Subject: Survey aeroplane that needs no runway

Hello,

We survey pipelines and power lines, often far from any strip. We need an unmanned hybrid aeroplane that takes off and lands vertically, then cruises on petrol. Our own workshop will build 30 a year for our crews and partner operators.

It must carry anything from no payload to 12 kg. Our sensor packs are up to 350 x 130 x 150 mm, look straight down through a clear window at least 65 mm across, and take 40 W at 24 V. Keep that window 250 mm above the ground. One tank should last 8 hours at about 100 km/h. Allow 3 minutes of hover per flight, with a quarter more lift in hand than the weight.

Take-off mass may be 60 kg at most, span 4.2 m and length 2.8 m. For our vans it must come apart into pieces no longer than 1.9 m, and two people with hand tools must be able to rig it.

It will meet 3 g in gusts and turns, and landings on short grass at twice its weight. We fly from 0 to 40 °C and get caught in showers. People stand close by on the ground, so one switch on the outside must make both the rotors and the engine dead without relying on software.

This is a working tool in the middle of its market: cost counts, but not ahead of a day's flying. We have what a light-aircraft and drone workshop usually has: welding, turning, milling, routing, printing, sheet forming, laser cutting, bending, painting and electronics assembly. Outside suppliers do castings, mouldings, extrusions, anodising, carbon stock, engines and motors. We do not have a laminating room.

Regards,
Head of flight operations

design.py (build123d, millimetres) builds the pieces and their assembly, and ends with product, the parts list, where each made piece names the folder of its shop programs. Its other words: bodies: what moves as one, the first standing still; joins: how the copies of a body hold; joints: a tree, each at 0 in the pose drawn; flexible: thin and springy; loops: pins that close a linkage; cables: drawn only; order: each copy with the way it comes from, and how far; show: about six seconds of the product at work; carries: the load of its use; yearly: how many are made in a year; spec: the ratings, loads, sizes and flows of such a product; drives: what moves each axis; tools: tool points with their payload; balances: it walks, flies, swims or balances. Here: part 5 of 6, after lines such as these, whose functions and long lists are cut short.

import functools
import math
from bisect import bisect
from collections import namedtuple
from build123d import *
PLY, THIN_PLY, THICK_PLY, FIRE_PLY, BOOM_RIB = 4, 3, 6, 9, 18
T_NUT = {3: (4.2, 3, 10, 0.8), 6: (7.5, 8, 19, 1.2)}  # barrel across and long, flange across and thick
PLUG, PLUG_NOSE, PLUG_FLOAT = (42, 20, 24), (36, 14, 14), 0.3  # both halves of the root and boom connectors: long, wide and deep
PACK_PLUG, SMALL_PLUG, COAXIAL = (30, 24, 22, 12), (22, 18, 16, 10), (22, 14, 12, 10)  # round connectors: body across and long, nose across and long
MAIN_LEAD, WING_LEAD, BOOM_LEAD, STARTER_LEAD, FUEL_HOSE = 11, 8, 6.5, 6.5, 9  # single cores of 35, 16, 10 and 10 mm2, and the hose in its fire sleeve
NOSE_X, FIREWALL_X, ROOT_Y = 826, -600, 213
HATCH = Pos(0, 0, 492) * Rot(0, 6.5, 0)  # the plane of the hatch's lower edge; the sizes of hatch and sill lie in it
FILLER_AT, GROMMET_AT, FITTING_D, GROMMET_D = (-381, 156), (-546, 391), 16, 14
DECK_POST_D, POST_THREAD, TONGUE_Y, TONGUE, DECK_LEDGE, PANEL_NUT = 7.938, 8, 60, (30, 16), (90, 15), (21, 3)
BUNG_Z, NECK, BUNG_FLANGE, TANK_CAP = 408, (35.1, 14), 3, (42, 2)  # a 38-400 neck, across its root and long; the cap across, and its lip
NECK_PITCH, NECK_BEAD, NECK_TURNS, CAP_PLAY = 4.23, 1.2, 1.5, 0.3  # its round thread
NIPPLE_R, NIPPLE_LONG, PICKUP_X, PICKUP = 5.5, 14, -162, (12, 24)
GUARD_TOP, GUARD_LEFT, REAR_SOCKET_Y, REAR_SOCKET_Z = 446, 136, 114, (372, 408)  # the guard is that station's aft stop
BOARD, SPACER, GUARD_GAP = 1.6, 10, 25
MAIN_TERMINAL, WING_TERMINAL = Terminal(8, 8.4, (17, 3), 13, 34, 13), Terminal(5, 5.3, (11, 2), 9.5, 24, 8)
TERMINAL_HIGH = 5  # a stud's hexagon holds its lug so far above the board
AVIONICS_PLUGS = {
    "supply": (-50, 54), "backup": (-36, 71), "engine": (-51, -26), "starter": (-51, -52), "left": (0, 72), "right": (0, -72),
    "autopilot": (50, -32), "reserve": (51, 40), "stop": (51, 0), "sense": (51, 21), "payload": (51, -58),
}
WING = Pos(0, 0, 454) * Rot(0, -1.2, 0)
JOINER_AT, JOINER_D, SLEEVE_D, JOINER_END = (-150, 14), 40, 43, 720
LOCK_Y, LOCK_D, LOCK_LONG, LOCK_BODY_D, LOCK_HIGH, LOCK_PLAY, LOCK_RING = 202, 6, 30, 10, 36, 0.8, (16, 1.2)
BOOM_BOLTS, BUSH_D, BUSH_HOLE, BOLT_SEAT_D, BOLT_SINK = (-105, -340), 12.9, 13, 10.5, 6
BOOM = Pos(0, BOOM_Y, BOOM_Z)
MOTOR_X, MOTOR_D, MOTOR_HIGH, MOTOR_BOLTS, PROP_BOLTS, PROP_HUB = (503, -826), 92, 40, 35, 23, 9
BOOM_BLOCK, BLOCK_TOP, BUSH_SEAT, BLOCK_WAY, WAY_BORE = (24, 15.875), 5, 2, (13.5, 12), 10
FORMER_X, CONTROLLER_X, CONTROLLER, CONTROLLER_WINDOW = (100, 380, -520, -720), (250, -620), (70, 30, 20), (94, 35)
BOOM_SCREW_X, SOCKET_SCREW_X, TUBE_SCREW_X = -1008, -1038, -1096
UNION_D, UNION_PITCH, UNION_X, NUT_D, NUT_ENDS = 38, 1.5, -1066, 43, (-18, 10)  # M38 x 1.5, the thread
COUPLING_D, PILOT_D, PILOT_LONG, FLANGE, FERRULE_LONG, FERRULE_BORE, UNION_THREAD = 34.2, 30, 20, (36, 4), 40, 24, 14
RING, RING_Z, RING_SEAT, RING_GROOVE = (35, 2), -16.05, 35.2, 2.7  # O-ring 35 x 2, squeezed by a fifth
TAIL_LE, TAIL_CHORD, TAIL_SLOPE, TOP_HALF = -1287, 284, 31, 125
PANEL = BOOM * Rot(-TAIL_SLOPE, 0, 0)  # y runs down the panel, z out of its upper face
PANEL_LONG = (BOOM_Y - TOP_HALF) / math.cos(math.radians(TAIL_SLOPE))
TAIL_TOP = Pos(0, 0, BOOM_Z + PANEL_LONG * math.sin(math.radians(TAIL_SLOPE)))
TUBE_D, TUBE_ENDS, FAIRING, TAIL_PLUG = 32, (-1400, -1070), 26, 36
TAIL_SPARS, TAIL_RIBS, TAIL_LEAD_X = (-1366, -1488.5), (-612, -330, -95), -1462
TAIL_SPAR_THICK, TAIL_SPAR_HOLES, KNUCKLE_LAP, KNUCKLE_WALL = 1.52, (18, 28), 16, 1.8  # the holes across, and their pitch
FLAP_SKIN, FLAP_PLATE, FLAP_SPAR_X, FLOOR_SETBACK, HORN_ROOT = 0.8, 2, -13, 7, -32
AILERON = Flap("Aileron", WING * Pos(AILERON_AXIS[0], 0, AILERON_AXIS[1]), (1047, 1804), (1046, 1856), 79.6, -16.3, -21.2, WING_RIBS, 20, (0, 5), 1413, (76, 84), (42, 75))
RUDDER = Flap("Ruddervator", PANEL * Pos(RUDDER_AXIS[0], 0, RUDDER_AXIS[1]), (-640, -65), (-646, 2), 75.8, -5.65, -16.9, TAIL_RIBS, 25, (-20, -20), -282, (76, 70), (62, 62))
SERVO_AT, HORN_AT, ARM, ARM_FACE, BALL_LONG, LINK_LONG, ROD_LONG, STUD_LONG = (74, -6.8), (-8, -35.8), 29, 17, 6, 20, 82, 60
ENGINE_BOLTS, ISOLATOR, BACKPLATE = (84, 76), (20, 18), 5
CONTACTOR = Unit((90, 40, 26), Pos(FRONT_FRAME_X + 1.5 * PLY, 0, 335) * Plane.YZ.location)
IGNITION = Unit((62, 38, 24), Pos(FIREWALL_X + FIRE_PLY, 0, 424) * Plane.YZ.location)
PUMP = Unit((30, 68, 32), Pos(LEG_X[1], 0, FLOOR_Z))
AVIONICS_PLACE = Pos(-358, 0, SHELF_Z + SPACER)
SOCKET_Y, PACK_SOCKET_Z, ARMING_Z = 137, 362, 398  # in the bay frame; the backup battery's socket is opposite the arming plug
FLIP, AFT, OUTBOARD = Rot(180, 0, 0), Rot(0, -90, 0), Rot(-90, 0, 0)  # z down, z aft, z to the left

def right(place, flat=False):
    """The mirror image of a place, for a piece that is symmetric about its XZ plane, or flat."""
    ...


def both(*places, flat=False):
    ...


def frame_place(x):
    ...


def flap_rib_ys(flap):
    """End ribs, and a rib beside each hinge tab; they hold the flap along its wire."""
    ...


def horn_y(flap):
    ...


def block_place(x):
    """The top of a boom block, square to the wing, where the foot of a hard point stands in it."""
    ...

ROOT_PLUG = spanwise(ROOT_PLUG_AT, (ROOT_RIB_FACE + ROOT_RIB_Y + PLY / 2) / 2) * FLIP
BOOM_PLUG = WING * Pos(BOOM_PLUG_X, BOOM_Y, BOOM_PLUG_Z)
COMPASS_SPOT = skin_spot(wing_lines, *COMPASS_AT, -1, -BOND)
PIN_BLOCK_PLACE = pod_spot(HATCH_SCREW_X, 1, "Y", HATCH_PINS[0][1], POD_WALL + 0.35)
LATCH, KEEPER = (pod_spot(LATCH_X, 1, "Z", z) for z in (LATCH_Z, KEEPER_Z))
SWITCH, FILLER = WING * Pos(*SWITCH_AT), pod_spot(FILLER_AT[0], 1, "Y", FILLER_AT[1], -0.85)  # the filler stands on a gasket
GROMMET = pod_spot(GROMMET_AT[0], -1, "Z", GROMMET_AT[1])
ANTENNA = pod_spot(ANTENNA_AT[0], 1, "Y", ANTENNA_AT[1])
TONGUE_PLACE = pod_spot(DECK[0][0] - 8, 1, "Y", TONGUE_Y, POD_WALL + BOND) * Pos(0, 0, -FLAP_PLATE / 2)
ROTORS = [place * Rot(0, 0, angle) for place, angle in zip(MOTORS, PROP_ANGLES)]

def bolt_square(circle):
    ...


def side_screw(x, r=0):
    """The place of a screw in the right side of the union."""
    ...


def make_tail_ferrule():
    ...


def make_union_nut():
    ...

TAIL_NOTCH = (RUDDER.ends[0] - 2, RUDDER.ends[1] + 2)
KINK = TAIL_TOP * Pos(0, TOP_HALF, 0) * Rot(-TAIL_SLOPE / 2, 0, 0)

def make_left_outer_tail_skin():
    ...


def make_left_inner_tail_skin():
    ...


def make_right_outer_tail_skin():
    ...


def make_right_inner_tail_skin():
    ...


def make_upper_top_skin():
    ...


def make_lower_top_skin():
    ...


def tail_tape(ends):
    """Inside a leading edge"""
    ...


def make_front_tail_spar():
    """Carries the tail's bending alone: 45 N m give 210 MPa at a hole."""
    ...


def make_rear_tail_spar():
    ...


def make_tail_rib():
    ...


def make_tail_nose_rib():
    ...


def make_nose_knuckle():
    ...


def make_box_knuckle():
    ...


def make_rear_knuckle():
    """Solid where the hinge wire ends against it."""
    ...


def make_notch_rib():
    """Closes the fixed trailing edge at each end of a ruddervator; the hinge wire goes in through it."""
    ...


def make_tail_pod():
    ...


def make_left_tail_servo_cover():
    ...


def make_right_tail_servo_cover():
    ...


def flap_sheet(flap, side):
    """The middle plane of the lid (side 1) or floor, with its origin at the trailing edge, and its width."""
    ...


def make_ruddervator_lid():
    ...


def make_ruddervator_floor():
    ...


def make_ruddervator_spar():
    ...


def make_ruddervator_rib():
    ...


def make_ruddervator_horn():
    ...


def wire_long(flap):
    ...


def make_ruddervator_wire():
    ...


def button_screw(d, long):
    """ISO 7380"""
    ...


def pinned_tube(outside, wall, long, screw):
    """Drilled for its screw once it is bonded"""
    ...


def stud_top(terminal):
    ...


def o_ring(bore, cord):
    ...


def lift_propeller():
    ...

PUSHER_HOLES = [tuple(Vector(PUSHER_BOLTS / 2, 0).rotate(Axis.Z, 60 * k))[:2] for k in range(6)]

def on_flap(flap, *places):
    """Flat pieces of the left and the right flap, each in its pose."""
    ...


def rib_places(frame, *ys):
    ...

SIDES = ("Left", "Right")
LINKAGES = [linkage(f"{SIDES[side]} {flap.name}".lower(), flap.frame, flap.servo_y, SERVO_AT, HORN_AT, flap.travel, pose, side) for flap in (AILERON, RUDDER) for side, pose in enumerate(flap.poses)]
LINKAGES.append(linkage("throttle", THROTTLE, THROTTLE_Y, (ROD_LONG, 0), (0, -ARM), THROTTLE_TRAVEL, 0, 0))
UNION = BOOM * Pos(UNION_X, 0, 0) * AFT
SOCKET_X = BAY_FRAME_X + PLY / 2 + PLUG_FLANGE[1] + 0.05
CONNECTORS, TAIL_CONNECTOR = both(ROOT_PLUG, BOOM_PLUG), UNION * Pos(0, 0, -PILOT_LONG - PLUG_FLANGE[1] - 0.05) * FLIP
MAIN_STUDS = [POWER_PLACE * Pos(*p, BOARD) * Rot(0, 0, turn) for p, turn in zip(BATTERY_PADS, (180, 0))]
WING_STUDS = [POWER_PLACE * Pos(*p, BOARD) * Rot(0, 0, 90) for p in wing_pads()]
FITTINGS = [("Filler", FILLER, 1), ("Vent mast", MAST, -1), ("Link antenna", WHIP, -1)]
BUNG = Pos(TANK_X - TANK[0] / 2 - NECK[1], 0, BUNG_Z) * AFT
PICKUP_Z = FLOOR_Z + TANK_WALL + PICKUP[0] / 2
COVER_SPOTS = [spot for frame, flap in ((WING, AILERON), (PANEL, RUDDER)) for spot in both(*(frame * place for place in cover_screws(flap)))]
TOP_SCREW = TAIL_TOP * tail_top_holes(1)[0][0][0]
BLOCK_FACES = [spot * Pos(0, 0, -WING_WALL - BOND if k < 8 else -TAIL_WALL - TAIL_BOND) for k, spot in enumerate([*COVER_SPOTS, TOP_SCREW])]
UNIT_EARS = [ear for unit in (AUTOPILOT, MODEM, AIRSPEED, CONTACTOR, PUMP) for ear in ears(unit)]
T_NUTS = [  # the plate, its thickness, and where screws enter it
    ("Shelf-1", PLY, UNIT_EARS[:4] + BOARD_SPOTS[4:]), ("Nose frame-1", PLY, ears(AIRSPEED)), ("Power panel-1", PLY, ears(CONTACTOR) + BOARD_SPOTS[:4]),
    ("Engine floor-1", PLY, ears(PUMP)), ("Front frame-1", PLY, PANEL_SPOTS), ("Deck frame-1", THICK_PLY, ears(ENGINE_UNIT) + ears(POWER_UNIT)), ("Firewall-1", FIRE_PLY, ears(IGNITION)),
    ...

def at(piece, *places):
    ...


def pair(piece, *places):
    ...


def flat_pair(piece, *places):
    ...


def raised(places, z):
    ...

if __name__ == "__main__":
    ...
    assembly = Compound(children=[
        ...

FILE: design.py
        *at(lift_propeller(), *raised((ROTORS[1], ROTORS[2]), MOTOR_HIGH)),  # Anticlockwise propeller
        *at(button_screw(4, 14), *(place * Pos(x, y, MOTOR_HIGH + PROP_HUB) for place in ROTORS for x, y in bolt_square(PROP_BOLTS))),  # Propeller screw
        PANEL * make_left_outer_tail_skin(),  # Left outer tail skin
        PANEL * make_left_inner_tail_skin(),  # Left inner tail skin
        right(PANEL) * make_right_outer_tail_skin(),  # Right outer tail skin
        right(PANEL) * make_right_inner_tail_skin(),  # Right inner tail skin
        TAIL_TOP * make_upper_top_skin(),  # Upper top skin
        TAIL_TOP * make_lower_top_skin(),  # Lower top skin
        frame_place(TAIL_SPARS[0]) * make_front_tail_spar(),  # Front tail spar
        frame_place(TAIL_SPARS[1]) * make_rear_tail_spar(),  # Rear tail spar
        *flat_pair(make_tail_rib(), *rib_places(PANEL, *TAIL_RIBS)),  # Tail rib
        *flat_pair(make_tail_nose_rib(), *rib_places(PANEL, *TAIL_RIBS)),  # Tail nose rib
        *pair(make_nose_knuckle(), KINK),  # Nose knuckle
        *pair(make_box_knuckle(), KINK),  # Box knuckle
        *pair(make_rear_knuckle(), KINK),  # Rear knuckle
        *flat_pair(tail_tape((KNUCKLE_LAP + 0.5 - PANEL_LONG, -FAIRING - TAIL_PLUG - 0.5)), PANEL),  # Panel tape
        TAIL_TOP * tail_tape((KNUCKLE_LAP + 0.5 - TOP_HALF, TOP_HALF - KNUCKLE_LAP - 0.5)),  # Top tape
        *flat_pair(make_notch_rib(), *rib_places(PANEL, TAIL_NOTCH[0] - THIN_PLY / 2, TAIL_NOTCH[1] + THIN_PLY / 2)),  # Notch rib
        *flat_pair(make_tail_pod(), PANEL),  # Tail pod
        PANEL * make_left_tail_servo_cover(),  # Left tail servo cover
        right(PANEL) * make_right_tail_servo_cover(),  # Right tail servo cover
        *pair(pinned_tube(TUBE_D, 1, TUBE_ENDS[1] - TUBE_ENDS[0], Pos(0, 0, TUBE_ENDS[1] - UNION_X) * side_screw(TUBE_SCREW_X)), BOOM * Pos(TUBE_ENDS[1], 0, 0) * AFT),  # Tail tube
        *at(button_screw(3, 6), *(place * side_screw(TUBE_SCREW_X, TUBE_D / 2) for place in both(UNION))),  # Tube screw
        *pair(make_tail_ferrule(), UNION),  # Tail ferrule
        *pair(make_union_nut(), UNION),  # Union nut
        *pair(o_ring(*RING), UNION * Pos(0, 0, RING_Z)),  # Union ring
        *at(make_ruddervator_lid(), *on_flap(RUDDER, flap_sheet(RUDDER, 1)[0])),  # Ruddervator lid
        *at(make_ruddervator_floor(), *on_flap(RUDDER, flap_sheet(RUDDER, -1)[0])),  # Ruddervator floor
        *at(make_ruddervator_spar(), *on_flap(RUDDER, frame_place(FLAP_SPAR_X))),  # Ruddervator spar
        *at(make_ruddervator_rib(), *on_flap(RUDDER, *rib_places(Pos(), *flap_rib_ys(RUDDER)))),  # Ruddervator rib
        *at(make_ruddervator_horn(), *on_flap(RUDDER, *rib_places(Pos(), horn_y(RUDDER)))),  # Ruddervator horn
        *pair(make_ruddervator_wire(), RUDDER.frame * Pos(0, sum(RUDDER.wire) / 2, 0) * OUTBOARD),  # Ruddervator wire
    ])


# ---------------------------------------------------------------- The product

WHITE, BLACK, CARBON, SATIN = "white paint", "black plastic", "#1c1d20 plastic", "#17181a paint"
UP, DOWN, FORE, BACK = (0, 0, 1), (0, 0, -1), (1, 0, 0), (-1, 0, 0)
ROTOR_NAMES = ["front left rotor", "rear left rotor", "front right rotor", "rear right rotor"]
PROPELLERS = ["Clockwise propeller-1", "Anticlockwise propeller-1", "Anticlockwise propeller-2", "Clockwise propeller-2"]
WING_RIB_NAMES = ["Inner rib", "Boom rib", "Outer rib", "Aileron root rib", "Middle rib", "Tip rib"]
KNUCKLES = ["Nose knuckle", "Box knuckle", "Rear knuckle"]
CORES = [f"{bays} {cell} core" for bays in ("inner", "outer") for cell in ("nose", "box")]
CLEATS = ["Firewall cleat", "Right firewall cleat"]
REAR_STATION = ["Battery socket-4", "Battery socket-5"]
ENGINE_NAME = "two-stroke petrol motor, 116 cc twin, 12 hp, with fuel injection, starter and 300 W generator"
MOTOR_NAME = "brushless outrunner motor 92 x 40, 120 rpm/V, 60 V, 65 A for five minutes, 100 A peak"
SERVO_NAME = "digital servo 40 x 20, 8.4 V, 3.5 N m, with 29 mm arm"


def made(material, finish, *names):
    return {name: {"folder": name.lower().replace(" ", "_"), "material": material, "finish": finish} for name in names}


def bought(name, finish, material, grams, *threads):
    return {"bought": name, "finish": finish, "material": material, "grams": grams, **({"threads": list(threads)} if threads else {})}


def thread(d, pitch, start, end, male=False):
    return {"male": male, "d": d, "pitch": pitch, "from": list(start), "to": list(end)}


def tapped(d, pitch, spots, top, bottom):
    return [thread(d, pitch, (*p, top), (*p, bottom)) for p in spots]


def ones(*names):
    return [f"{name}-1" for name in names]


def nth(name, k, per=1):
    """The copies of the kth set, counted from 0."""
    return [f"{name}-{k * per + j + 1}" for j in range(per)]


def t_nuts_in(plate):
    hosts = [host for host, _, places in T_NUTS for _ in places]
    return [f"Small T-nut-{k + 1}" for k, host in enumerate(hosts) if host == plate]


def join(firsts, seconds, how="glue"):
    return [[a, b, how] for a in firsts for b in seconds]


def xyz(v):
    return [round(c, 5) for c in Vector(v)]


def way_of(place, *direction):
    return (place * Pos(*direction)).position - place.position


def put(copies, way=None, travel=60):
    return {"put": copies, **({"from": xyz(way), "travel": travel} if way is not None else {})}


def moved(copies, *moves):
    return {"put": copies, "path": [xyz(move) for move in moves]}


def group(name, way, travel, *steps):
    """Built aside, then put in as one."""
    return [{"group": name, "steps": list(steps)}, put([f"@{name}"], way, travel)]


def hinge(name, on, place, way=1, travel=None):
    return {"name": name, "type": "hinge", "on": on, "moves": name, "at": xyz(place.position), "axis": xyz(way_of(place, 0, 0, way)), **({"range": travel} if travel else {})}


def lead(d, finish, *path, bend=3.6):
    """A cable or hose along straight runs, with a bend of so many diameters at each corner."""
    points = [p.position if isinstance(p, Location) else Vector(p) for p in path]
    ways = [(b - a).normalized() for a, b in zip(points, points[1:])]
    through = [(points[0], ways[0])]
    for p, a, b in zip(points[1:], ways, ways[1:]):
        back = bend * d * math.tan(math.radians(a.get_angle(b) / 2))
        through += [(p - a * back, a), (p + b * back, b)]
    return {"d": d, "finish": finish, "through": [["airframe", xyz(p), xyz(way)] for p, way in (*through, (points[-1], ways[-1]))]}


def leads(d, finish, *path):
    """On both sides."""
    left = [p.position if isinstance(p, Location) else Vector(p) for p in path]
    return [lead(d, finish, *((p.X, way * p.Y, p.Z) for p in left)) for way in (1, -1)]


def within(frame, *points):
    return [frame * Pos(*p) for p in points]


def board_plug(name, rise=24):
    """The last two corners of a lead that ends on the avionics board."""
    return within(AVIONICS_PLACE, (*AVIONICS_PLUGS[name], rise), (*AVIONICS_PLUGS[name], BOARD))


def through_block(x, y, z, way):
    """Two corners of a lead, before and behind the bush in a boom block."""
    return within(block_place(x), *((dx * way, y * BLOCK_WAY[0], z - BOOM_BLOCK[1] / 2) for dx in (-22, 22)))


def plug_back(d, way, side):
    """The first two corners of a lead. It leaves the back of a boom's plug, so that the plug passes its plate wired."""
    y, dip = (4, 7) if d == BOOM_LEAD else (9, 2)
    return within(BOOM_PLUG, (way * 16, side * y, -PLUG[2]), (way * 30, side * y, -PLUG[2] - dip))


def controller_lead(k, d, finish, side, y, z):
    """From a boom's plug to its front (k 0) or rear controller, on that side of the bolt."""
    way, end = 1 - 2 * k, CONTROLLER_X[k] - (1 - 2 * k) * CONTROLLER[0] / 2
    return leads(d, finish, *plug_back(d, way, side), *through_block(BOOM_BOLTS[k], side, z, way), *within(BOOM, (end - way * 130, side * y, z - 5), (end, side * y, z - 6)))


def twin(apart, *path):
    """The two cores of a starter lead; apart says how far, and which way, each lies from their middle at each corner."""
    return [lead(STARTER_LEAD, finish, *(Vector(p) + by * way for p, by in zip(path, apart))) for finish, way in ((RED, 1), (DARK, -1))]


def cores(side):
    """A wing's upper cores, and its lower ones."""
    return ones(*(f"{SIDES[side]} {core}" for core in CORES)), [f"Lower {core}-{side + 1}" for core in CORES]


def flap_copies(flap, side):
    return [copy for part, per in (("floor", 1), ("rib", 5), ("horn", 1), ("spar", 1), ("lid", 1), ("wire", 1)) for copy in nth(f"{flap.name} {part}", side, per)]


def flap_joins(flap, side):
    """A dab of silicone at its outer rib makes the hinge wire turn with the flap; a screw in the tip or pod shuts it in."""
    floor, *ribs, spar, lid, wire = flap_copies(flap, side)
    return join([floor, lid, spar], ribs) + join([spar], [floor, lid]) + join([lid], [floor]) + join([wire], [ribs[4]])


def flap_steps(flap, side):
    floor, *ribs, spar, lid, wire = flap_copies(flap, side)
    place = on_flap(flap, Pos())[side]
    up = way_of(place, 0, 0, 1 - 2 * side)
    return [*group(f"{SIDES[side]} {flap.name}".lower(), way_of(place, -1, 0, 0), 100, put([floor]), put(ribs, up), put([spar], up), put([lid], up)), put([wire], way_of(place, 0, 1, 0), wire_long(flap) + 120)]


def servo_steps(k, way=None):
    out = way_of(LINKAGES[k].servo, 0, 0, 1)
    return [put(nth("Servo case", k) + nth("Servo arm", k), way or out, 45), put(nth("Servo screw", k, 4), out, 20)]


def block_steps(*blocks):
    inward = lambda k: way_of(BLOCK_FACES[k], 0, 0, -1)
    return [put(copies, inward(k), 10) for k in blocks for copies in (nth("Cover block", k), t_nuts_in(f"Cover block-{k + 1}"))]


def cover_steps(k, cover, up):
    """The servo is screwed to its cover on the bench; then come the cover's screws and the pushrod."""
    screws = [put(nth("Cover screw", j), way_of(COVER_SPOTS[j], 0, 0, 1)) for j in range(4 * k, 4 * k + 4)]
    return [*group(f"{LINKAGES[k].name} servo", -up, 60, put(ones(cover)), *servo_steps(k, up)), *screws, *pushrod_steps(k), *horn_steps(k)]


def pushrod_steps(k):
    link, balls, eyes = LINKAGES[k], nth("Link ball", k, 2), nth("Link eye", k, 2)
    out, run = way_of(link.servo, 0, 0, 1), way_of(link.links[0], 1, 0, 0)
    ends = [put([ball, eye], run * way, 30) for ball, eye, way in zip(balls, eyes, (-1, 1))]
    return [*group(f"{link.name} pushrod", run, 100, put(nth("Pushrod", k)), *ends), put(nth("Arm screw", k), out, 14)]


def horn_steps(k):
    return [put(nth("Horn nut", k), way_of(LINKAGES[k].links[0], 1, 0, 0), 20), put(nth("Horn screw", k), way_of(LINKAGES[k].servo, 0, 0, 1), 14)]


def unit_steps(plate, unit, name, screws):
    out = way_of(unit.place, 0, 0, 1)
    return [put([plate]), put(t_nuts_in(plate), -out, 10), put([f"{name}-1"], out, 20), put(screws, out, 20)]


def connector_steps(k, side):
    """The socket (side 1) or the plug of the kth root or boom connector goes in from the mating face, and comes out the same way."""
    way = way_of(CONNECTORS[k], 0, 0, -side)
    return [put(nth("Socket" if side > 0 else "Plug", k), way, 40), put(nth("Connector screw", 2 * k + (side < 0), 2), way, 20)]


def fitting_steps(*which):
    """Each goes in from outside, and its nut from inside."""
    return [put(copies, way_of(FITTINGS[k][1], 0, 0, way), 30) for k in which for copies, way in ((ones(FITTINGS[k][0]), 1), (nth("Panel nut", k), -1))]


def switch_steps():
    """The nut goes in through the open end of the left wing tip, and the switch from above."""
    up = way_of(SWITCH, 0, 0, 1)
    return [moved(nth("Panel nut", len(FITTINGS) + 1), up * -18, (0, -80, 0)), put(ones("Stop switch"), up, 40)]


def wing_joins(side):
    one = lambda *names: [copy for name in names for copy in nth(name, side)]
    upper, lower, tip, tape = ones(*(f"{SIDES[side]} {part}" for part in ("upper wing skin", "lower wing skin", "wing tip", "wing tape")))
    ribs, caps, (over, under) = one(*WING_RIB_NAMES), nth("Spar cap", side, 3), cores(side)
    joins = join([upper, lower], [*one("Wing root rib", "Boom rib", "Tip rib", "Rear spar", "Trailing spar"), tip, tape]) + join([upper], [lower, caps[0], *over]) + join([lower], [caps[2], *under, *one("Compass"), *nth("Cover block", side, 4)])
    joins += join(one("Main spar"), ribs + caps[1:]) + join(caps[:1], caps[1:2]) + join(one("Rear spar"), ribs) + join(over[:2] + under[:2], ribs[:1]) + join(over[2:] + under[2:], ribs[2:5])
    joins += join(one("Wing root rib"), one("Main spar", "Rear spar", "Trailing spar") + [nth("Connector plate", side, 3)[1]])
    joins += join(one("Wing root rib", "Inner rib"), nth("Spigot", side, 2) + one("Wing sleeve")) + join(one("Boom rib"), one("Wing sleeve", "Front hard point", "Rear hard point", "Socket saddle"))
    return joins + join(one("Wing sleeve"), one("Sleeve stop")) + [[tab, rib, "glue"] for tab, rib in zip(nth("Hinge tab", 2 * side, 3), ribs[3:])] + flap_joins(AILERON, side)


def boom_inserts(side):
    return [copy for name, per in (("Boom former", 4), ("Motor insert", 2), ("Boom block", 2), ("Controller tray", 2), ("Tail block", 1)) for copy in nth(name, side, per)]


def boom_joins(side):
    upper, lower, stub, coupling, block = (nth(name, side) for name in ("Upper boom skin", "Lower boom skin", "Stub tube", "Tail coupling", "Tail block"))
    webs, caps, tapes = nth("Boom web", side, 2), nth("Boom cap", side, 4), nth("Left boom tape", side) + nth("Right boom tape", side)
    joins = join(webs, boom_inserts(side)) + join(upper + lower, nth("Boom former", side, 4) + coupling + tapes) + join(stub, block + coupling)
    joins += join(webs[:1], caps[:2]) + join(webs[1:], caps[2:]) + join(caps, nth("Boom former", side, 4)) + join(caps[::2], [nth("Connector plate", side, 3)[2]])
    joins += [bond for k in (2 * side, 2 * side + 1) for bond in join(nth("Boom block", k), nth("Cable bush", k, 2))]
    return joins + join(upper, lower + nth("Motor insert", side, 2))


def tail_joins(side):
    outer, inner = ones(f"{SIDES[side]} outer tail skin", f"{SIDES[side]} inner tail skin")
    ribs, noses, spars = nth("Tail rib", side, 3), nth("Tail nose rib", side, 3), ones("Front tail spar", "Rear tail spar")
    knuckles, pod = [copy for name in KNUCKLES for copy in nth(name, side)], nth("Tail pod", side)
    joins = join([outer, inner], [*ribs, *noses, *spars, *knuckles, *pod, *nth("Notch rib", side, 2), *nth("Panel tape", side)]) + join([outer], [inner])
    joins += join(spars, ribs + pod) + join(spars[:1], noses + knuckles[:2]) + join(spars[1:], knuckles[1:]) + join(knuckles, ones("Upper top skin", "Lower top skin"))
    joins += join([inner], nth("Cover block", side + 2, 4)) + join(nth("Tail tube", side), pod + nth("Tail ferrule", side))
    joins += [[tab, rib, "glue"] for tab, rib in zip(nth("Hinge tab", 2 * side + 1, 3), ribs)]
    return joins + join(nth("Tail ferrule", side), nth("Tail plug", side)) + flap_joins(RUDDER, side)


def fuselage_joins():
    # Thickened epoxy fills the wedge between a square-cut plate and the sloping skin, and seals the leg bushes in the belly
    frames = ones("Nose former", "Nose frame", "Front frame", "Front spar frame", "Rear spar frame", "Rear frame", "Deck frame", *CLEATS) + nth("Root rib", 0, 2)
    joins = join(ones("Belly", "Top shell"), frames + ones(*(f"{side} {seam} tape" for side in SIDES for seam in ("chine", "cone")))) + join(ones("Belly"), ones("Top shell", "Bay frame", "Leg frame", "Cargo floor", "Tank floor", "Engine floor", "Engine doubler", "Battery tray"))
    for plate, ends in (("Cargo floor", ("Front frame", "Leg frame", "Bay frame")), ("Leg frame", ("Leg doubler",)), ("Rear frame", ("Engine doubler",)), ("Rear spar frame", ("Deck ledge",)), ("Tank floor", ("Front frame", "Rear frame")), ("Engine floor", ("Rear frame",)), ("Battery tray", ("Bay frame", "Nose frame", "Battery stop")), ("Window bezel", ("Belly", "Camera window")), ("Front frame", ("Payload socket",)), ("Sill", ("Top shell", "Bay frame", "Battery stop", "Hatch seal", "Drip rail")), ("Shelf rail", ("Breather bracket",)), ("Firewall", ("Throttle bracket", "Heat shield")), ("Nose cap", ("Nose former", "Pitot probe")), ("Deck cover", ("Antenna",)), ("Hatch", ("Front hatch pin", "Hatch rib", "Hatch frame")), ("Hatch rib", ("Hatch frame",)), ("Hatch frame", ("Front hatch pin",)), ("Centre sleeve", ("Front spar frame", "Rear spar frame"))):
        joins += join(ones(plate), ones(*ends))
    for side in range(2):
        one = lambda name: nth(name, side)
        joins += join(one("Root rib"), [*one("Lifting eye"), *nth("Lock socket", side, 2), nth("Connector plate", side, 3)[0], "Centre sleeve-1"]) + join(one("Lifting eye"), ones("Centre sleeve"))
        joins += join(one("Shelf rail"), ones("Rear spar frame", "Rear frame", "Deck frame")) + join(ones(("Leg doubler", "Engine doubler")[side]), ones(("Cargo floor", "Engine floor")[side]) + nth("Leg bush", side, 4))
        joins += join(one("Keel"), ones("Belly", "Cargo floor", "Leg frame", "Leg doubler", "Front frame", "Bay frame")) + join(one("Engine keel"), ones("Engine floor", "Rear frame", "Deck frame"))
        joins += join(one("Tongue"), ones("Deck cover")) + join(one("Stop cleat"), ones("Sill")) + join(one("Rear hatch pin"), ones("Hatch rib")) + join(one("Keeper") + one("Pin block"), ones("Hatch")) + join(one("Latch"), ones("Top shell"))
        # Latch and keeper are riveted as well as bonded, and the latch holds by going over centre
        joins += join(one("Latch"), one("Keeper"), "snap")
    joins += join(nth("Board rest", 0, 2), ones("Shelf")) + join(ones("Starter plug"), ones("Firewall")) + join(ones("Board guard"), REAR_STATION)
    # The straps close by hook and loop; the tank's lie open in the floor's slots when it goes in, are closed through the deck, and stretch as it swells
    joins += join(nth("Tank strap", 0, 2), ones("Tank", "Tank floor"), "tie")
    joins += join(ones("Lift battery strap"), [*nth("Lift battery", 0, 2), "Battery tray-1"], "tie") + join(ones("Backup strap"), ones("Backup battery", "Battery tray"), "tie")
    # The pickup hangs on its hose and follows the fuel
    joins += join(ones("Fuel pickup"), ones("Tank"), "rests") + join(ones("Bung"), ones("Tank"), "press")
    # The plugs hold by their sprung contacts and a latch, and are pulled by hand
    for seat, mate in zip([*nth("Battery socket", 0, 3), "Backup socket-1"], [*nth("Battery plug", 0, 2), "Arming plug-1", "Backup plug-1"]):
        joins += [[seat, "Bay frame-1", "glue"], [seat, mate, "press"]]
    # The studs are knurled, and soldered after pressing
    joins += join(ones("Power board"), nth("Main stud", 0, 2) + nth("Feed stud", 0, 4), "press")
    # The T-nuts hold by prongs that are pressed into the plywood
    joins += [[plate, nut, "press"] for plate, _, _ in T_NUTS for nut in t_nuts_in(plate)]
    joins += [[cleat, nut, "press"] for k, cleat in enumerate(ones(*CLEATS)) for nut in nth("Large T-nut", 6 + k, 2)]
    return joins + [[plate, nut, "press"] for k, plate in enumerate(ones("Leg doubler", "Engine doubler", "Firewall")) for nut in nth("Large T-nut", k, 4)]

def fuselage_steps():
    left, hatch_up = (0, 1, 0), way_of(HATCH, 0, 0, 1)
    steps = [put(ones("Belly")), put(ones("Window bezel"), UP, 200), put(ones("Camera window"), UP, 200), *fitting_steps(1, 2)]
    steps += [moved(ones(f"{name} {seam} tape"), (0, -20 * way, 0), (0, 0, 150)) for name, way in zip(SIDES, (1, -1)) for seam in ("chine", "cone")]
    steps += [put(nth("Leg bush", 0, 8) + ones("Leg frame"), UP, 200), put(nth("Keel", 0, 2), UP, 200)]
    steps += group("cargo floor", UP, 200, put(ones("Cargo floor")), put(ones("Leg doubler"), DOWN), put(nth("Large T-nut", 0, 4), UP))
    steps += group("engine floor", UP, 200, *unit_steps("Engine floor-1", PUMP, "Fuel pump", nth("Unit screw", 4, 2)), put(ones("Engine doubler"), DOWN), put(nth("Large T-nut", 1, 4), UP))
    steps += [put(ones("Tank floor"), UP, 200), put(ones("Rear frame"), UP, 250), put(nth("Engine keel", 0, 2), UP, 200)]
    steps += group("front frame", UP, 250, put(ones("Front frame")), put(t_nuts_in("Front frame-1"), BACK, 10), put(ones("Payload socket"), FORE))
    nuts = t_nuts_in("Deck frame-1")
    steps += group("deck frame", UP, 250, put(ones("Deck frame")), put(nuts[:2], BACK, 10), put(nuts[2:], FORE, 10), put(ones("Engine controller"), FORE, 20), put(nth("Engine controller screw", 0, 2), FORE, 20))
    for side in range(2):
        steps += group(f"{SIDES[side]} cleat".lower(), UP, 250, put(ones(CLEATS[side])), put(nth("Large T-nut", 6 + side, 2), FORE))
    steps += [put(ones("Nose former", "Battery tray"), UP, 200), put(ones("Battery stop"), UP, 200)]
    steps += group("bay frame", UP, 250, put(ones("Bay frame")), put([*nth("Battery socket", 0, 3), "Backup socket-1"], FORE))
    steps += group("nose frame", UP, 250, put(ones("Nose frame")), put(t_nuts_in("Nose frame-1"), FORE, 10))
    centre = [put(ones("Centre sleeve")), put(ones("Front spar frame"), FORE), put(ones("Rear spar frame"), BACK), put(ones("Deck ledge"), BACK)]
    for side, out in enumerate((Vector(left), -Vector(left))):
        centre += [put(nth("Lifting eye", side), out), *group(f"{SIDES[side]} root".lower(), out, 60, put(nth("Root rib", side)), put([*nth("Lock socket", side, 2), nth("Connector plate", side, 3)[0]], -out))]
    steps += group("centre section", UP, 200, *centre)
    for rail in nth("Shelf rail", 0, 2):
        steps += group(rail.lower(), UP, 120, put([rail]), put(t_nuts_in(rail), DOWN, 10))
    steps += [group("breather", UP, 0, put(ones("Breather bracket")), put(ones("Breather"), UP, 30), put(nth("Panel nut", len(FITTINGS)), DOWN, 30))[0], moved(["@breather"], (0, 20, -1), (0, 0, 120))]
    shelf = [put(ones("Shelf")), put(t_nuts_in("Shelf-1"), DOWN, 10), put(ones("Autopilot", "Modem", "Deck post"), UP), put(nth("Unit screw", 0, 4), UP), put(["Shelf screw-5"], DOWN)]
    shelf += [put(nth("Spacer", 1, 4) + nth("Board rest", 0, 2), UP, 20), put(ones("Avionics board"), UP, 20), put(nth("Board screw", 0, 4), UP, 30)]
    cleats = [step for cleat in nth("Stop cleat", 0, 2) for step in group(cleat.lower(), DOWN, 20, put([cleat]), put(t_nuts_in(cleat), BACK, 10))]
    steps += group("top shell", UP, 200, put(ones("Top shell")), *group("sill", DOWN, 150, put(ones("Sill")), put(ones("Drip rail"), hatch_up, 20), *cleats), *fitting_steps(0))
    # What follows goes in through the hatch, the deck or the open tail of the finished shell, and comes out the same way
    steps += [*connector_steps(0, 1), *connector_steps(2, 1), moved(ones("Tank"), (530, 0, 0), (0, 0, 250)), {"put": nth("Tank strap", 0, 2), "in_place": "threaded"}]
    steps += [moved(ones("Fuel pickup"), (0, 0, BUNG_Z - PICKUP_Z), (-262, 0, 0), (0, 0, 150)), moved(ones("Bung"), (-30, 0, 0), (0, 0, 150))]
    steps += [{**moved(ones("Tank cap"), (-30, 0, 0), (0, 0, 150)), "lead": NECK_PITCH, "at": xyz(BUNG.position)}]
    steps += [*group("shelf", UP, 120, *shelf), put(nth("Shelf screw", 0, 4), UP, 100)]
    steps += [{"group": "power panel", "steps": unit_steps("Power panel-1", CONTACTOR, "Contactor", nth("Unit screw", 3, 2))}, moved(["@power panel"], (0, 0, PLY + 1), (220, 0, 0), (0, 0, 250))]
    steps += [{"group": "power board", "steps": [put(ones("Power board")), put(nth("Main stud", 0, 2) + nth("Feed stud", 0, 4), FORE, 20)]}]
    terminals = [nth(f"Main {part}", 0, 2) + nth(f"Feed {part}", 0, 4) for part in ("lug", "nut")]
    steps += [moved(copies, (220, 0, 0), (0, 0, 220)) for copies in (nth("Panel screw", 0, 2), nth("Spacer", 0, 4), ["@power board"], *terminals, nth("Guard spacer", 0, 4))]
    steps += [{"group": "guard", "steps": [put(ones("Board guard")), put(REAR_STATION, FORE)]}, moved(["@guard"], (0, 0, PLY + 1), (220, 0, 0), (0, 0, 250)), moved(nth("Guard screw", 0, 4), (220, 0, 0), (0, 0, 220))]
    steps += [moved(ones("Rear battery stop"), (0, 0, PLY + 0.5), (100, 0, 0), (0, 0, 250)), moved(nth("Stop screw", 0, 2), (100, 0, 0), (0, 0, 120))]
    steps += [moved(ones("Power unit"), (-20, 0, 0), (0, 0, -20), (-150, 0, 0)), put(nth("Power unit screw", 0, 2), BACK, 150)]
    steps += [moved(copies, (-100, 0, 0), (0, 0, 200)) for copies in (ones("Airspeed sensor"), nth("Unit screw", 2, 2))]
    steps += group("firewall", BACK, 110, *unit_steps("Firewall-1", IGNITION, "Ignition", nth("Ignition screw", 0, 2)), put(nth("Large T-nut", 2, 4), FORE), put(ones("Throttle bracket"), FORE), put(ones("Heat shield"), BACK), put(nth("Firewall grommet", 0, 2) + nth("Starter grommet", 0, 2), BACK), *servo_steps(4), *pushrod_steps(4))
    steps += [put(nth("Firewall washer", 0, 4), BACK, 30), put(nth("Firewall screw", 0, 4) + ones("Starter plug"), BACK, 30)]
    steps += [put(ones("Hatch seal"), hatch_up, 150), put(ones("Nose cap"), FORE), put(ones("Pitot probe"), FORE, 130), put(nth("Leg", 0, 2), DOWN), put(nth("Leg bolt", 0, 8), DOWN)]
    steps += [put(nth("Grommet", side), way_of(place, 0, 0, 1)) for side, place in enumerate(both(GROMMET))]
    engine = ones("Crankcase", "Crankshaft", "Ring gear", "Starter bracket", "Starter", "Air filter", "Butterfly") + nth("Muffler", 0, 2) + nth("Plug cap", 0, 2)
    steps += [put(nth("Isolator", 0, 4), BACK), put(engine, BACK, 100), put(nth("Engine bolt", 0, 4), BACK, 30), *horn_steps(4)]
    steps += [moved(ones("Backup battery"), (-60, 0, 0), (0, 0, 220)), put(["Lift battery-1"], UP, 220), put(["Lift battery-2"], UP, 220), {"put": ones("Lift battery strap", "Backup strap"), "in_place": "threaded"}]
    steps += [moved([copy], (14, 0, 0), (0, -20 * way, 0), (0, 0, 220)) for copy, way in (("Battery plug-1", 1), ("Battery plug-2", -1), ("Backup plug-1", -1), ("Arming plug-1", 1))]
    keepers = [put(nth("Keeper", side), way_of(place, 0, 0, 1)) for side, place in enumerate(both(KEEPER))]
    blocks = [put(copies, way_of(place, 0, 0, way), 20) for side, place in enumerate(both(PIN_BLOCK_PLACE)) for copies, way in ((nth("Pin block", side), -1), (nth("Hatch screw", side, 4), 1))]
    steps += group("hatch", hatch_up, 150, put(ones("Hatch")), *blocks, put(ones("Hatch rib"), -hatch_up), put(ones("Hatch frame"), -hatch_up), put([*nth("Rear hatch pin", 0, 2), "Front hatch pin-1"], -hatch_up), *keepers)
    steps += [put(nth("Latch", side), way_of(place, 0, 0, 1)) for side, place in enumerate(both(LATCH))]
    cover = group("deck cover", UP, 0, put(ones("Deck cover")), put(nth("Tongue", 0, 2), DOWN), put(ones("Antenna"), way_of(ANTENNA, 0, 0, 1)))[0]
    tilt = {"turn": {"at": xyz(TONGUE_PLACE.position + Vector(7, 0, 2)), "axis": list(left), "angle": 5}}
    return steps + [cover, {**moved(["@deck cover"], (-12, 0, 1), (0, 0, 100)), **tilt}, put(ones("Deck screw"), UP)]


def boom_steps(side):
    one, left = lambda name, per=1: nth(name, side, per), Vector(0, 1 - 2 * side, 0)
    webs, caps, trays, screws = one("Boom web", 2), one("Boom cap", 4), one("Controller tray", 2), one("Web screw", 4)
    steps = [put(webs[:1]), put(caps[:2], -left), put([*boom_inserts(side), one("Connector plate", 3)[2]], -left), put(one("Cable bush", 4), way_of(WING, 1, 0, 0), 26), put(caps[2:], -left), put(webs[1:], -left)]
    steps += [put(screws[:2], left), put(screws[2:], -left), put([nut for tray in trays for nut in t_nuts_in(tray)], UP), put(one("Stub tube"), BACK, 180), put(one("Tail coupling"), BACK)]
    tapes = [moved(one(f"{name} boom tape"), (0, -3 * way, 0), (0, 0, 30)) for name, way in zip(SIDES, (1, -1))]
    steps += [*group(f"{SIDES[side]} lower boom skin".lower(), DOWN, 60, put(one("Lower boom skin")), *tapes), put(one("Upper boom skin"), UP), *connector_steps(2 * side + 1, -1)]
    steps += [put(one("Coupling screw"), UP), put(one("Tail socket"), BACK), put(one("Socket screw"), (0, -1, 0), 20), put(one("Union ring"), BACK, 30)]
    steps += [put(one("Speed controller", 2), DOWN), put([f"Unit screw-{len(UNIT_EARS) + 4 * side + k + 1}" for k in range(4)], DOWN)]
    steps += [put([*nth("Stator", k), *nth("Winding", k), *nth("Motor bearing", k, 2), *nth("Bell", k)], UP) for k in (2 * side, 2 * side + 1)]
    return steps + [put(one("Motor screw", 8), DOWN)]


def wing_steps(side):
    one, out, up, back = lambda name, per=1: nth(name, side, per), Vector(0, 1 - 2 * side, 0), way_of(WING, 0, 0, 1), way_of(WING, -1, 0, 0)
    upper, lower, tip, tape = ones(*(f"{SIDES[side]} {part}" for part in ("upper wing skin", "lower wing skin", "wing tip", "wing tape")))
    caps, name, (over, under) = one("Spar cap", 3), SIDES[side].lower(), cores(side)
    steps = [put(one("Main spar")), put([copy for rib in WING_RIB_NAMES for copy in one(rib)], up, 80), put(caps[1:2], up), put(caps[:1], up), put(caps[2:], -up), put(one("Rear spar"), back), put(one("Wing root rib"), -out)]
    steps += [put(one("Wing sleeve") + one("Spigot", 2), -out, 520), put(one("Sleeve stop"), out, 20), put(one("Front hard point") + one("Rear hard point"), up, 70), put([*one("Socket saddle"), one("Connector plate", 3)[1]], -up)]
    steps += [*group(f"{name} upper skin", up, 60, put([upper]), put([tape], back, 20), put(over + one("Trailing spar"), -up)), put(nth("Hinge tab", 2 * side, 3), back, 130)]
    steps += [*group(f"{name} lower skin", -up, 60, put([lower]), put(under, up), *block_steps(*range(4 * side, 4 * side + 4))), put(one("Compass"), way_of(both(WING * COMPASS_SPOT)[side], 0, 0, 1), 20)]
    steps += [*connector_steps(2 * side, -1), *connector_steps(2 * side + 1, 1), *([put([tip], out)] if side else group("left tip", out, 60, put([tip]), *switch_steps())), *flap_steps(AILERON, side), put(one("Wire screw"), out), *cover_steps(side, f"{SIDES[side]} wing servo cover", up)]
    steps += [*group(f"{name} boom", -up, 60, *boom_steps(side)), put(one("Front boom bolt") + one("Rear boom bolt"), up, 80)]
    return group(f"{name} wing", out, JOINER_END - ROOT_Y + 40, *steps)


def tail_steps():
    nose, box, rear = (nth(name, 0, 2) for name in KNUCKLES)
    steps = [put(ones("Front tail spar")), put(nth("Tail nose rib", 0, 6) + nose, FORE), put(nth("Tail rib", 0, 6) + box, BACK), put(ones("Rear tail spar"), BACK)]
    steps += [put(nth("Hinge tab", 1, 3) + nth("Hinge tab", 3, 3) + rear, BACK), *group("lower top skin", DOWN, 60, put(ones("Lower top skin")), put(ones("Top tape"), UP, 20))]
    steps += [*group("upper top skin", UP, 60, put(ones("Upper top skin")), *block_steps(16)), put(["Cover screw-17"], way_of(TOP_SCREW, 0, 0, 1))]
    for side, place in enumerate(both(PANEL)):
        name, one, up, down = SIDES[side], lambda name, per=1: nth(name, side, per), way_of(place, 0, 0, 1), way_of(place, 0, 1 - 2 * side, 0)
        steps += group(f"{name.lower()} inner skin", -up, 60, put(ones(f"{name} inner tail skin")), put(one("Panel tape"), up, 20), *block_steps(*range(8 + 4 * side, 12 + 4 * side)))
        steps += [put(one("Notch rib", 2), up), put(ones(f"{name} outer tail skin"), up), put(one("Tail pod"), down), *flap_steps(RUDDER, side), put(nth("Wire screw", 1 + side, 2), down)]
        steps += [*cover_steps(2 + side, f"{name} tail servo cover", up), put(one("Tail tube"), FORE, 130), put(one("Union nut"), FORE), put(one("Tail ferrule"), FORE), put(one("Tail plug"), FORE), put(one("Tube screw"), (0, -1, 0), 20)]
    return group("tail", BACK, 60, *steps)


def moving_bodies():
    bodies = {name: [*nth("Bell", k), PROPELLERS[k], *nth("Propeller screw", k, 4)] for k, name in enumerate(ROTOR_NAMES)}
    bodies["pusher"] = ones("Crankshaft", "Ring gear", "Pusher propeller", "Pusher washer") + nth("Pusher bolt", 0, 6)
    driven = [flap_copies(flap, side) for flap in (AILERON, RUDDER) for side in range(2)] + [ones("Butterfly")]
    for k, (link, copies) in enumerate(zip(LINKAGES, driven)):
        balls = nth("Link ball", k, 2)
        bodies[link.name] = [*copies, balls[1], *nth("Horn screw", k), *nth("Horn nut", k)]
        bodies[f"{link.name} arm"] = [*nth("Servo arm", k), balls[0], *nth("Arm screw", k)]
        bodies[f"{link.name} rod"] = nth("Pushrod", k) + nth("Link eye", k, 2)
    return bodies


def spin(turns):
    return {name: 360 * turns * (1 if PROPELLERS[k].startswith("Anti") else -1) for k, name in enumerate(ROTOR_NAMES)}


def deflect(*angles):
    return {link.name: angle - link.pose for link, angle in zip(LINKAGES, angles)}


RED, DARK, HOSE = "#b3201a rubber", "black rubber", "#d9c24a rubber"
ROOT_SOCKET, WING_PLUG = (ROOT_PLUG.position.Y + way * PLUG[2] for way in (-1, 1))  # where the leads leave the halves of a connector
TAIL_SOCKET, TAIL_LEAD_START = (TAIL_CONNECTOR.position.X + way * COAXIAL[1] for way in (1, -1))
PACK_LEAD_X, LINK_X, LANE_Y, DECK_LANE_Z = 655, 576, 170, 496
SOCKET_BACK, REAR_FLANK = SOCKET_X - PACK_PLUG[1], REAR_SOCKET_Y + PACK_PLUG[0] / 2
LIFT_LANES = [(RED, 390, 42, REAR_SOCKET_Z[0] - 6), (DARK, 402, 35, REAR_SOCKET_Z[0] + 6), (RED, 414, 42, REAR_SOCKET_Z[1] - 6), (DARK, 426, 35, REAR_SOCKET_Z[1] + 6)]  # colour, height, and x and z at its rear socket
LIFT_STARTS = [*([(SOCKET_BACK, SOCKET_Y, z), (535, SOCKET_Y, z)] for z in (PACK_SOCKET_Z - 6, PACK_SOCKET_Z + 6, ARMING_Z - 6)), [(LINK_X, 14 - SOCKET_Y, PACK_SOCKET_Z - 6), (LINK_X, 20, 368), (525, 125, 410)]]
ABOVE, ASLANT, BESIDE = (Vector(0, 0, STARTER_LEAD / 2 + 0.25).rotate(Axis.X, angle) for angle in (0, 52, 90))
PLUS_LUG, MINUS_LUG = ((place * Pos(MAIN_TERMINAL.reach, 0, TERMINAL_HIGH + MAIN_TERMINAL.barrel / 2 + 0.1)).position for place in MAIN_STUDS)
FEED_LUGS = [(place * Pos(WING_TERMINAL.reach, 0, TERMINAL_HIGH + WING_TERMINAL.barrel / 2 + 0.1)).position for place in WING_STUDS]
NIPPLES = [BUNG * Rot(0, 0, 120 * k) * Pos(NIPPLE_R, 0, 0) for k in range(3)]  # vent, filler, feed

product = {
    "name": "Hybrid VTOL survey aeroplane",
    "yearly": 30,
    "balances": True,
    "pieces": {
        **made("PET", WHITE, "Belly", "Top shell", "Deck cover"),
        **made("PC", WHITE, "Hatch", "Upper boom skin", "Lower boom skin", "Upper top skin", "Lower top skin", "Aileron lid", "Aileron floor", "Ruddervator lid", "Ruddervator floor"),
        **made("PC", WHITE, *(f"{side} {part} skin" for side in SIDES for part in ("upper wing", "lower wing", "outer tail", "inner tail"))),
        **made("PA12", WHITE, "Left wing tip", "Right wing tip", "Tail pod", *(f"{side} {part} servo cover" for side in SIDES for part in ("wing", "tail"))),
        **made("PA12", "white plastic", "Window bezel", *KNUCKLES),
        **made("plywood", "birch", "Nose former", "Nose frame", "Bay frame", "Front frame", "Front spar frame", "Rear spar frame", "Rear frame", "Deck frame", "Cargo floor", "Tank floor", "Engine floor", "Battery tray", "Shelf", "Shelf rail", "Sill", "Hatch rib", "Hatch frame", "Root rib"),
        **made("plywood", "birch", "Leg frame", "Leg doubler", "Engine doubler", "Deck ledge", *CLEATS, "Throttle bracket", "Board guard", "Keel", "Engine keel", "Battery stop", "Power panel", "Pin block", "Connector plate", "Rear battery stop", "Stop cleat", "Drip rail", "Breather bracket"),
        **made("plywood", "birch", "Main spar", "Wing root rib", *WING_RIB_NAMES, "Rear spar", "Sleeve stop", "Socket saddle", "Cover block", "Boom former", "Controller tray", "Trailing spar", "Tail rib", "Tail nose rib"),
        **made("plywood", WHITE, "Firewall", "Rear tail spar", "Notch rib", "Aileron spar", "Ruddervator spar"),
        **made("phenolic laminate", WHITE, "Aileron rib", "Ruddervator rib", "Tongue"),
        **made("phenolic laminate", "black paint", "Aileron horn", "Ruddervator horn"),
        **made("aluminium 6061-T6", "aluminium", "Lock socket", "Spigot", "Front hard point", "Rear hard point", "Motor insert", "Boom block", "Tail block", "Deck post", "Rear hatch pin", "Front hatch pin", "Leg bush"),
        **made("aluminium 6061-T6", WHITE, "Nose cap"),
        **made("aluminium 6061-T6", SATIN, "Lifting eye", "Tail ferrule"),
        "Tail coupling": {**made("aluminium 6061-T6", SATIN, "Tail coupling")["Tail coupling"], "threads": [thread(UNION_D, UNION_PITCH, (0, 0, 0), (0, 0, RING_Z + RING_GROOVE / 2), True)]},
        "Union nut": {**made("aluminium 6061-T6", SATIN, "Union nut")["Union nut"], "threads": [thread(UNION_D, UNION_PITCH, (0, 0, 0), (0, 0, -UNION_THREAD))]},
        **made("aluminium 7075-T6", "#1c1d20 paint", "Leg"),
        **made("aluminium 7075-T6", WHITE, "Hinge tab"),
        **made("aluminium 7075-T6", "aluminium", "Front tail spar"),
        **made("stainless steel 304", "stainless steel", "Heat shield"),
        **made("stainless spring steel 301", "stainless steel", "Aileron wire", "Ruddervator wire"),
        **made("HDPE", "#e8e6dc plastic", "Tank"),
        **made("foam", "black rubber", "Hatch seal"),
        **made("foam", "#e4e0cc plastic", *(f"{where} {core}" for where in (*SIDES, "Lower") for core in CORES)),
        **made("FR4", "green plastic", "Power board", "Avionics board"),
        "Joiner": bought("carbon tube 40 x 37", CARBON, "carbon fibre", 400),
        "Centre sleeve": bought("carbon tube 43 x 40.2, 425 long", CARBON, "carbon fibre", 120),
        "Wing sleeve": bought("carbon tube 43 x 40.2, 506 long", CARBON, "carbon fibre", 143),
        "Stub tube": bought("carbon tube 28 x 25", CARBON, "carbon fibre", 33),
        "Tail tube": bought("carbon tube 32 x 30", CARBON, "carbon fibre", 50),
        "Spar cap": bought("carbon strip 12 x 2", CARBON, "carbon fibre", 58),
        "Boom web": bought("carbon strip 25 x 3", CARBON, "carbon fibre", 165),
        "Boom cap": bought("carbon strip 6 x 4", CARBON, "carbon fibre", 47),
        **{name: bought(f"glass tape {wide} wide, wetted with epoxy", "#dfe3cf plastic", "glass fibre", grams) for names, wide, grams in (([f"{side} chine tape" for side in SIDES], 20, 9), ([f"{side} cone tape" for side in SIDES], 20, 1.3), ([f"{side} wing tape" for side in SIDES], 25, 24), ([f"{side} boom tape" for side in SIDES], 15, 15), (["Panel tape"], 20, 8), (["Top tape"], 20, 3)) for name in names},
        "Camera window": bought("coated optical window 82 x 2", "clear", "glass", 26),
        "Lock screw": bought("T-handle screw M6 x 30 with split ring and nylon locking patch", BLACK, "stainless steel", 16, thread(LOCK_D, 1, (0, 0, 10 - LOCK_LONG), (0, 0, -LOCK_LONG), True)),
        "Latch": bought("small over-centre draw latch with safety catch, 300 N", "stainless steel", "stainless steel", 8),
        "Keeper": bought("draw latch keeper", "stainless steel", "stainless steel", 2),
        "Small T-nut": bought("T-nut M3", "zinc steel", "steel", 0.7, thread(3, 0.5, (0, 0, T_NUT[3][3]), (0, 0, -T_NUT[3][1]))),
        "Large T-nut": bought("T-nut M6", "zinc steel", "steel", 4, thread(6, 1, (0, 0, T_NUT[6][3]), (0, 0, -T_NUT[6][1]))),
        "Firewall washer": bought("wide washer 6.4 x 18 x 1.6, anodised aluminium 7075", "aluminium", "aluminium", 1),
        "Spacer": bought("nylon spacer 6 x 3.2 x 10", "white plastic", "PA6", 0.25),
        "Board rest": bought("self-adhesive nylon board support 6 x 10", "white plastic", "PA6", 0.3),
        "Guard spacer": bought("nylon spacer 6 x 3.2 x 25", "white plastic", "PA6", 0.6),
        "Cable bush": bought("nylon cable bush 12 x 10 x 24", BLACK, "PA6", 0.9),
        "Grommet": bought("rubber grommet 14 x 6", DARK, "rubber", 2),
        "Firewall grommet": bought("fire-resistant grommet 13 x 9 for a 9 mm wall", DARK, "silicone", 1.2),
        "Starter grommet": bought("fire-resistant grommet 10 x 6.5 for a 9 mm wall", DARK, "silicone", 0.9),
        "Starter plug": bought("keyed right-angle two-pole connector pair, 30 V 90 A", "#e8c21c plastic", "PA6", 14),
        **{name: {**bought(f"{kind}hook-and-loop strap 25 x {long}", DARK, "fabric", long / 40), "flexible": True} for name, kind, long in (("Tank strap", "elastic ", 900), ("Lift battery strap", "", 720), ("Backup strap", "", 400))},
        "Bung": bought("flanged tank stopper with three nipples", DARK, "rubber FKM", 14),
        "Tank cap": bought("open screw cap 38-400", BLACK, "PA6", 8),
        "Breather": bought("upright in-line roll-over valve for 4 mm hose, with bulkhead stem, 16 mm", "aluminium", "aluminium", 14, thread(FITTING_D, 1, (0, 0, 0), (0, 0, -9), True)),
        "Vent mast": bought("fuel vent mast 6 x 120 with flame screen and bulkhead foot, 16 mm", "aluminium", "aluminium", 17, thread(FITTING_D, 1, (0, 0, 0), (0, 0, -12), True)),
        "Link antenna": bought("whip antenna 900 MHz with bulkhead foot, 16 mm", BLACK, "ABS", 16, thread(FITTING_D, 1, (0, 0, 0), (0, 0, -12), True)),
        "Compass": bought("three-axis compass with CAN, 5 V", "white plastic", "ABS", 6),
        "Fuel pickup": bought("weighted fuel pickup with sintered filter", "brass", "brass", 18),
        "Filler": bought("dry-break fuel filler valve with cap and gasket, 16 mm", BLACK, "aluminium", 14, thread(FITTING_D, 1, (0, 0, 0), (0, 0, -12), True)),
        "Stop switch": bought("latching stop switch, 16 mm, 3 poles, 30 V 3 A", BLACK, "PA6", 14, thread(FITTING_D, 1, (0, 0, 0), (0, 0, -12), True)),
        "Panel nut": bought("knurled panel nut M16 x 1", "aluminium", "aluminium", 1, thread(FITTING_D, 1, (0, 0, 0), (0, 0, PANEL_NUT[1]))),
        "Pitot probe": bought("pitot-static probe 6 x 120", "aluminium", "aluminium", 9),
        "Antenna": bought("satellite receiver with antenna, 5 V", "#55575c plastic", "ABS", 45),
        "Lift battery": bought("lithium polymer battery 7S 25.9 V 14 Ah 30 C, with thermistor, and protection that carries 400 A peak and opens on a dead short", "#24262b plastic", "lithium polymer", 1990),
        "Backup battery": bought("lithium polymer battery 6S 22.2 V 3.3 Ah, with protection and thermistor", "#2a4f9c plastic", "lithium polymer", 500),
        **{name: bought(f"keyed blind-mate {name.lower()} with two power poles, 80 V 120 A, 200 A peak, and eighteen signal poles", BLACK, "PA6", 42) for name in ("Socket", "Plug")},
        **{f"Tail {half}": bought(f"coaxial three-pole {half} 22 mm, 30 V 8 A", BLACK, "PA6", 8) for half in ("socket", "plug")},
        **{f"Backup {half}": bought(f"keyed two-pole {half} 22 mm with latch, 30 V 90 A", BLACK, "PA6", 14) for half in ("socket", "plug")},
        "Payload socket": bought("keyed five-pole socket 22 mm, 30 V 5 A", BLACK, "PA6", 10),
        "Contactor": bought("solid-state contactor, normally open, with soft start, 80 V 250 A, 500 A peak, 24 V control", BLACK, "aluminium", 160),
        **{f"{name} stud": bought(f"press-in stud terminal M{size.thread} with hexagon shoulder", "tin", "brass", grams, thread(size.thread, pitch, (0, 0, TERMINAL_HIGH), (0, 0, stud_top(size)), True)) for name, size, pitch, grams in (("Main", MAIN_TERMINAL, 1.25, 13), ("Feed", WING_TERMINAL, 0.8, 4))},
        "Main lug": bought("sleeved crimp lug 35 mm2, M8", "tin", "copper", 15),
        "Feed lug": bought("sleeved crimp lug 16 mm2, M5", "tin", "copper", 6),
        "Battery socket": bought("keyed two-pole socket 30 mm with latch, 80 V 200 A, 400 A peak", BLACK, "PA6", 28),
        "Battery plug": bought("keyed two-pole plug 30 mm with latch, 80 V 200 A, 400 A peak", BLACK, "PA6", 28),
        "Arming plug": bought("anti-spark arming plug 30 mm with latch, 80 V 200 A, 400 A peak", "#c0281e plastic", "PA6", 32),
        "Autopilot": bought("autopilot with triple inertial sensors and ADS-B, 5 V 3 W", "#e0701c plastic", "ABS", 80),
        "Modem": bought("radio modem 900 MHz with antenna socket, 5 V 3 W", "aluminium", "aluminium", 60),
        "Airspeed sensor": bought("digital airspeed sensor 5 V", BLACK, "ABS", 10),
        "Power unit": bought("generator power unit 300 W with starter relay, charger, battery fuse and a 5 A fused battery tap, 24 V", "aluminium", "aluminium", 260),
        "Fuel pump": bought("fuel pump 24 V 15 W with filter and 3 bar regulator", "aluminium", "aluminium", 140),
        "Engine controller": bought("engine control unit 24 V", BLACK, "aluminium", 110),
        "Ignition": bought("twin capacitor-discharge ignition 24 V", "aluminium", "aluminium", 140),
        "Speed controller": bought("brushless speed controller 80 V 100 A", BLACK, "aluminium", 110),
        "Isolator": bought("rubber vibration mount 20 x 18, M6", DARK, "steel and neoprene", 17, thread(6, 1, (0, 0, 0), (0, 0, -11), True), thread(6, 1, (0, 0, ISOLATOR[1]), (0, 0, ISOLATOR[1] - 9))),
        "Crankcase": bought(ENGINE_NAME, "aluminium", "aluminium", 2600),
        "Crankshaft": bought(ENGINE_NAME, "steel", "steel", 380, *tapped(5, 0.8, PUSHER_HOLES, 0, -14)),
        "Ring gear": bought(ENGINE_NAME, "blackened steel", "steel", 200),
        "Starter bracket": bought(ENGINE_NAME, "#a3161c paint", "aluminium", 55),
        "Starter": bought(ENGINE_NAME, "chrome", "steel", 380),
        "Muffler": bought(ENGINE_NAME, "aluminium", "aluminium", 150),
        "Plug cap": bought(ENGINE_NAME, "stainless steel", "steel", 25),
        "Air filter": bought(ENGINE_NAME, BLACK, "PA6", 45),
        "Butterfly": bought(ENGINE_NAME, "brass", "brass", 18),
        "Pusher propeller": bought("carbon pusher propeller 23 x 16", "#1c3aa8 paint", "carbon fibre", 150),
        "Pusher washer": bought("propeller washer 42 x 4 for six M5", "aluminium", "aluminium", 13),
        "Stator": bought(MOTOR_NAME, SATIN, "steel", 290, *tapped(4, 0.7, bolt_square(MOTOR_BOLTS), 0, 7)),
        "Winding": bought(MOTOR_NAME, "copper", "copper", 130),
        "Motor bearing": bought(MOTOR_NAME, "steel", "steel", 10),
        "Bell": bought(MOTOR_NAME, SATIN, "aluminium", 210, *tapped(4, 0.7, bolt_square(PROP_BOLTS), MOTOR_HIGH, MOTOR_HIGH - 7)),
        "Clockwise propeller": bought("carbon propeller 30 x 10, clockwise", "#2b2e38 plastic", "carbon fibre", 105),
        "Anticlockwise propeller": bought("carbon propeller 30 x 10, anticlockwise", "#2b2e38 plastic", "carbon fibre", 105),
        "Servo case": bought(SERVO_NAME, BLACK, "aluminium", 68),
        "Servo arm": bought(SERVO_NAME, SATIN, "aluminium", 6, *tapped(3, 0.5, [(ARM, 0)], ARM_FACE, ARM_FACE - 3)),
        "Link ball": bought("ball link M3", "steel", "steel", 1),
        "Link eye": bought("ball link M3", BLACK, "PA6", 0.6, thread(3, 0.5, (LINK_LONG, 0, BALL_LONG / 2), (9, 0, BALL_LONG / 2))),
        # The nylon eyes grip the pushrod's thread, and it is captive between them
        "Pushrod": {"bought": f"ROD M3x{STUD_LONG}", "finish": "blackened steel"},
        **{name: {"bought": f"ISO10511 M{d}"} for name, d in (("Horn nut", 3), ("Feed nut", WING_TERMINAL.thread), ("Main nut", MAIN_TERMINAL.thread))},
        "Union ring": {"bought": "ORING 35x2"},  # its friction keeps the union nut from shaking loose
        # Screws go in with medium thread locker, and those that are undone in the field have a nylon patch
        **{name: {"bought": f"ISO7380 {size}"} for name, size in (("Unit screw", "M3x6"), ("Deck screw", "M3x6"), ("Coupling screw", "M3x6"), ("Tube screw", "M3x6"), ("Engine controller screw", "M3x8"), ("Power unit screw", "M3x8"), ("Panel screw", "M3x8"), ("Shelf screw", "M3x10"), ("Stop screw", "M3x10"), ("Arm screw", "M3x10"), ("Horn screw", "M3x12"), ("Ignition screw", "M3x12"), ("Board screw", "M3x16"), ("Web screw", "M4x10"), ("Propeller screw", "M4x14"), ("Firewall screw", "M6x20"), ("Leg bolt", "M6x30"))},
        **{name: {"bought": f"ISO4762 {size}", "finish": "blackened steel"} for name, size in (("Motor screw", "M4x12"), ("Pusher bolt", "M5x40"), ("Engine bolt", "M6x12"), ("Rear boom bolt", "M6x50"), ("Front boom bolt", "M6x65"))},
        "Cover screw": {"bought": "ISO7380 M3x8", "finish": "blackened steel"},
        "Guard screw": {"bought": "ISO10642 M3x45", "finish": "blackened steel"},
        "Socket screw": {"bought": "ISO4026 M3x8"},
        **{name: {"bought": f"TAPPING {size}"} for name, size in (("Hatch screw", "2.2x6.5"), ("Servo screw", "2.2x9.5"), ("Connector screw", "2.9x9.5"), ("Wire screw", "3.5x9.5"))},
    },
    "bodies": {"airframe": [], **moving_bodies()},
    "joins": [
        *fuselage_joins(), *(pair for side in range(2) for pair in wing_joins(side) + boom_joins(side) + tail_joins(side)),
        *join(ones("Upper top skin", "Lower top skin"), ones("Front tail spar", "Rear tail spar", "Top tape")), *join(ones("Upper top skin"), ["Lower top skin-1", "Cover block-17"]),
        *join(ones("Left wing tip"), nth("Panel nut", len(FITTINGS) + 1)),
    ],
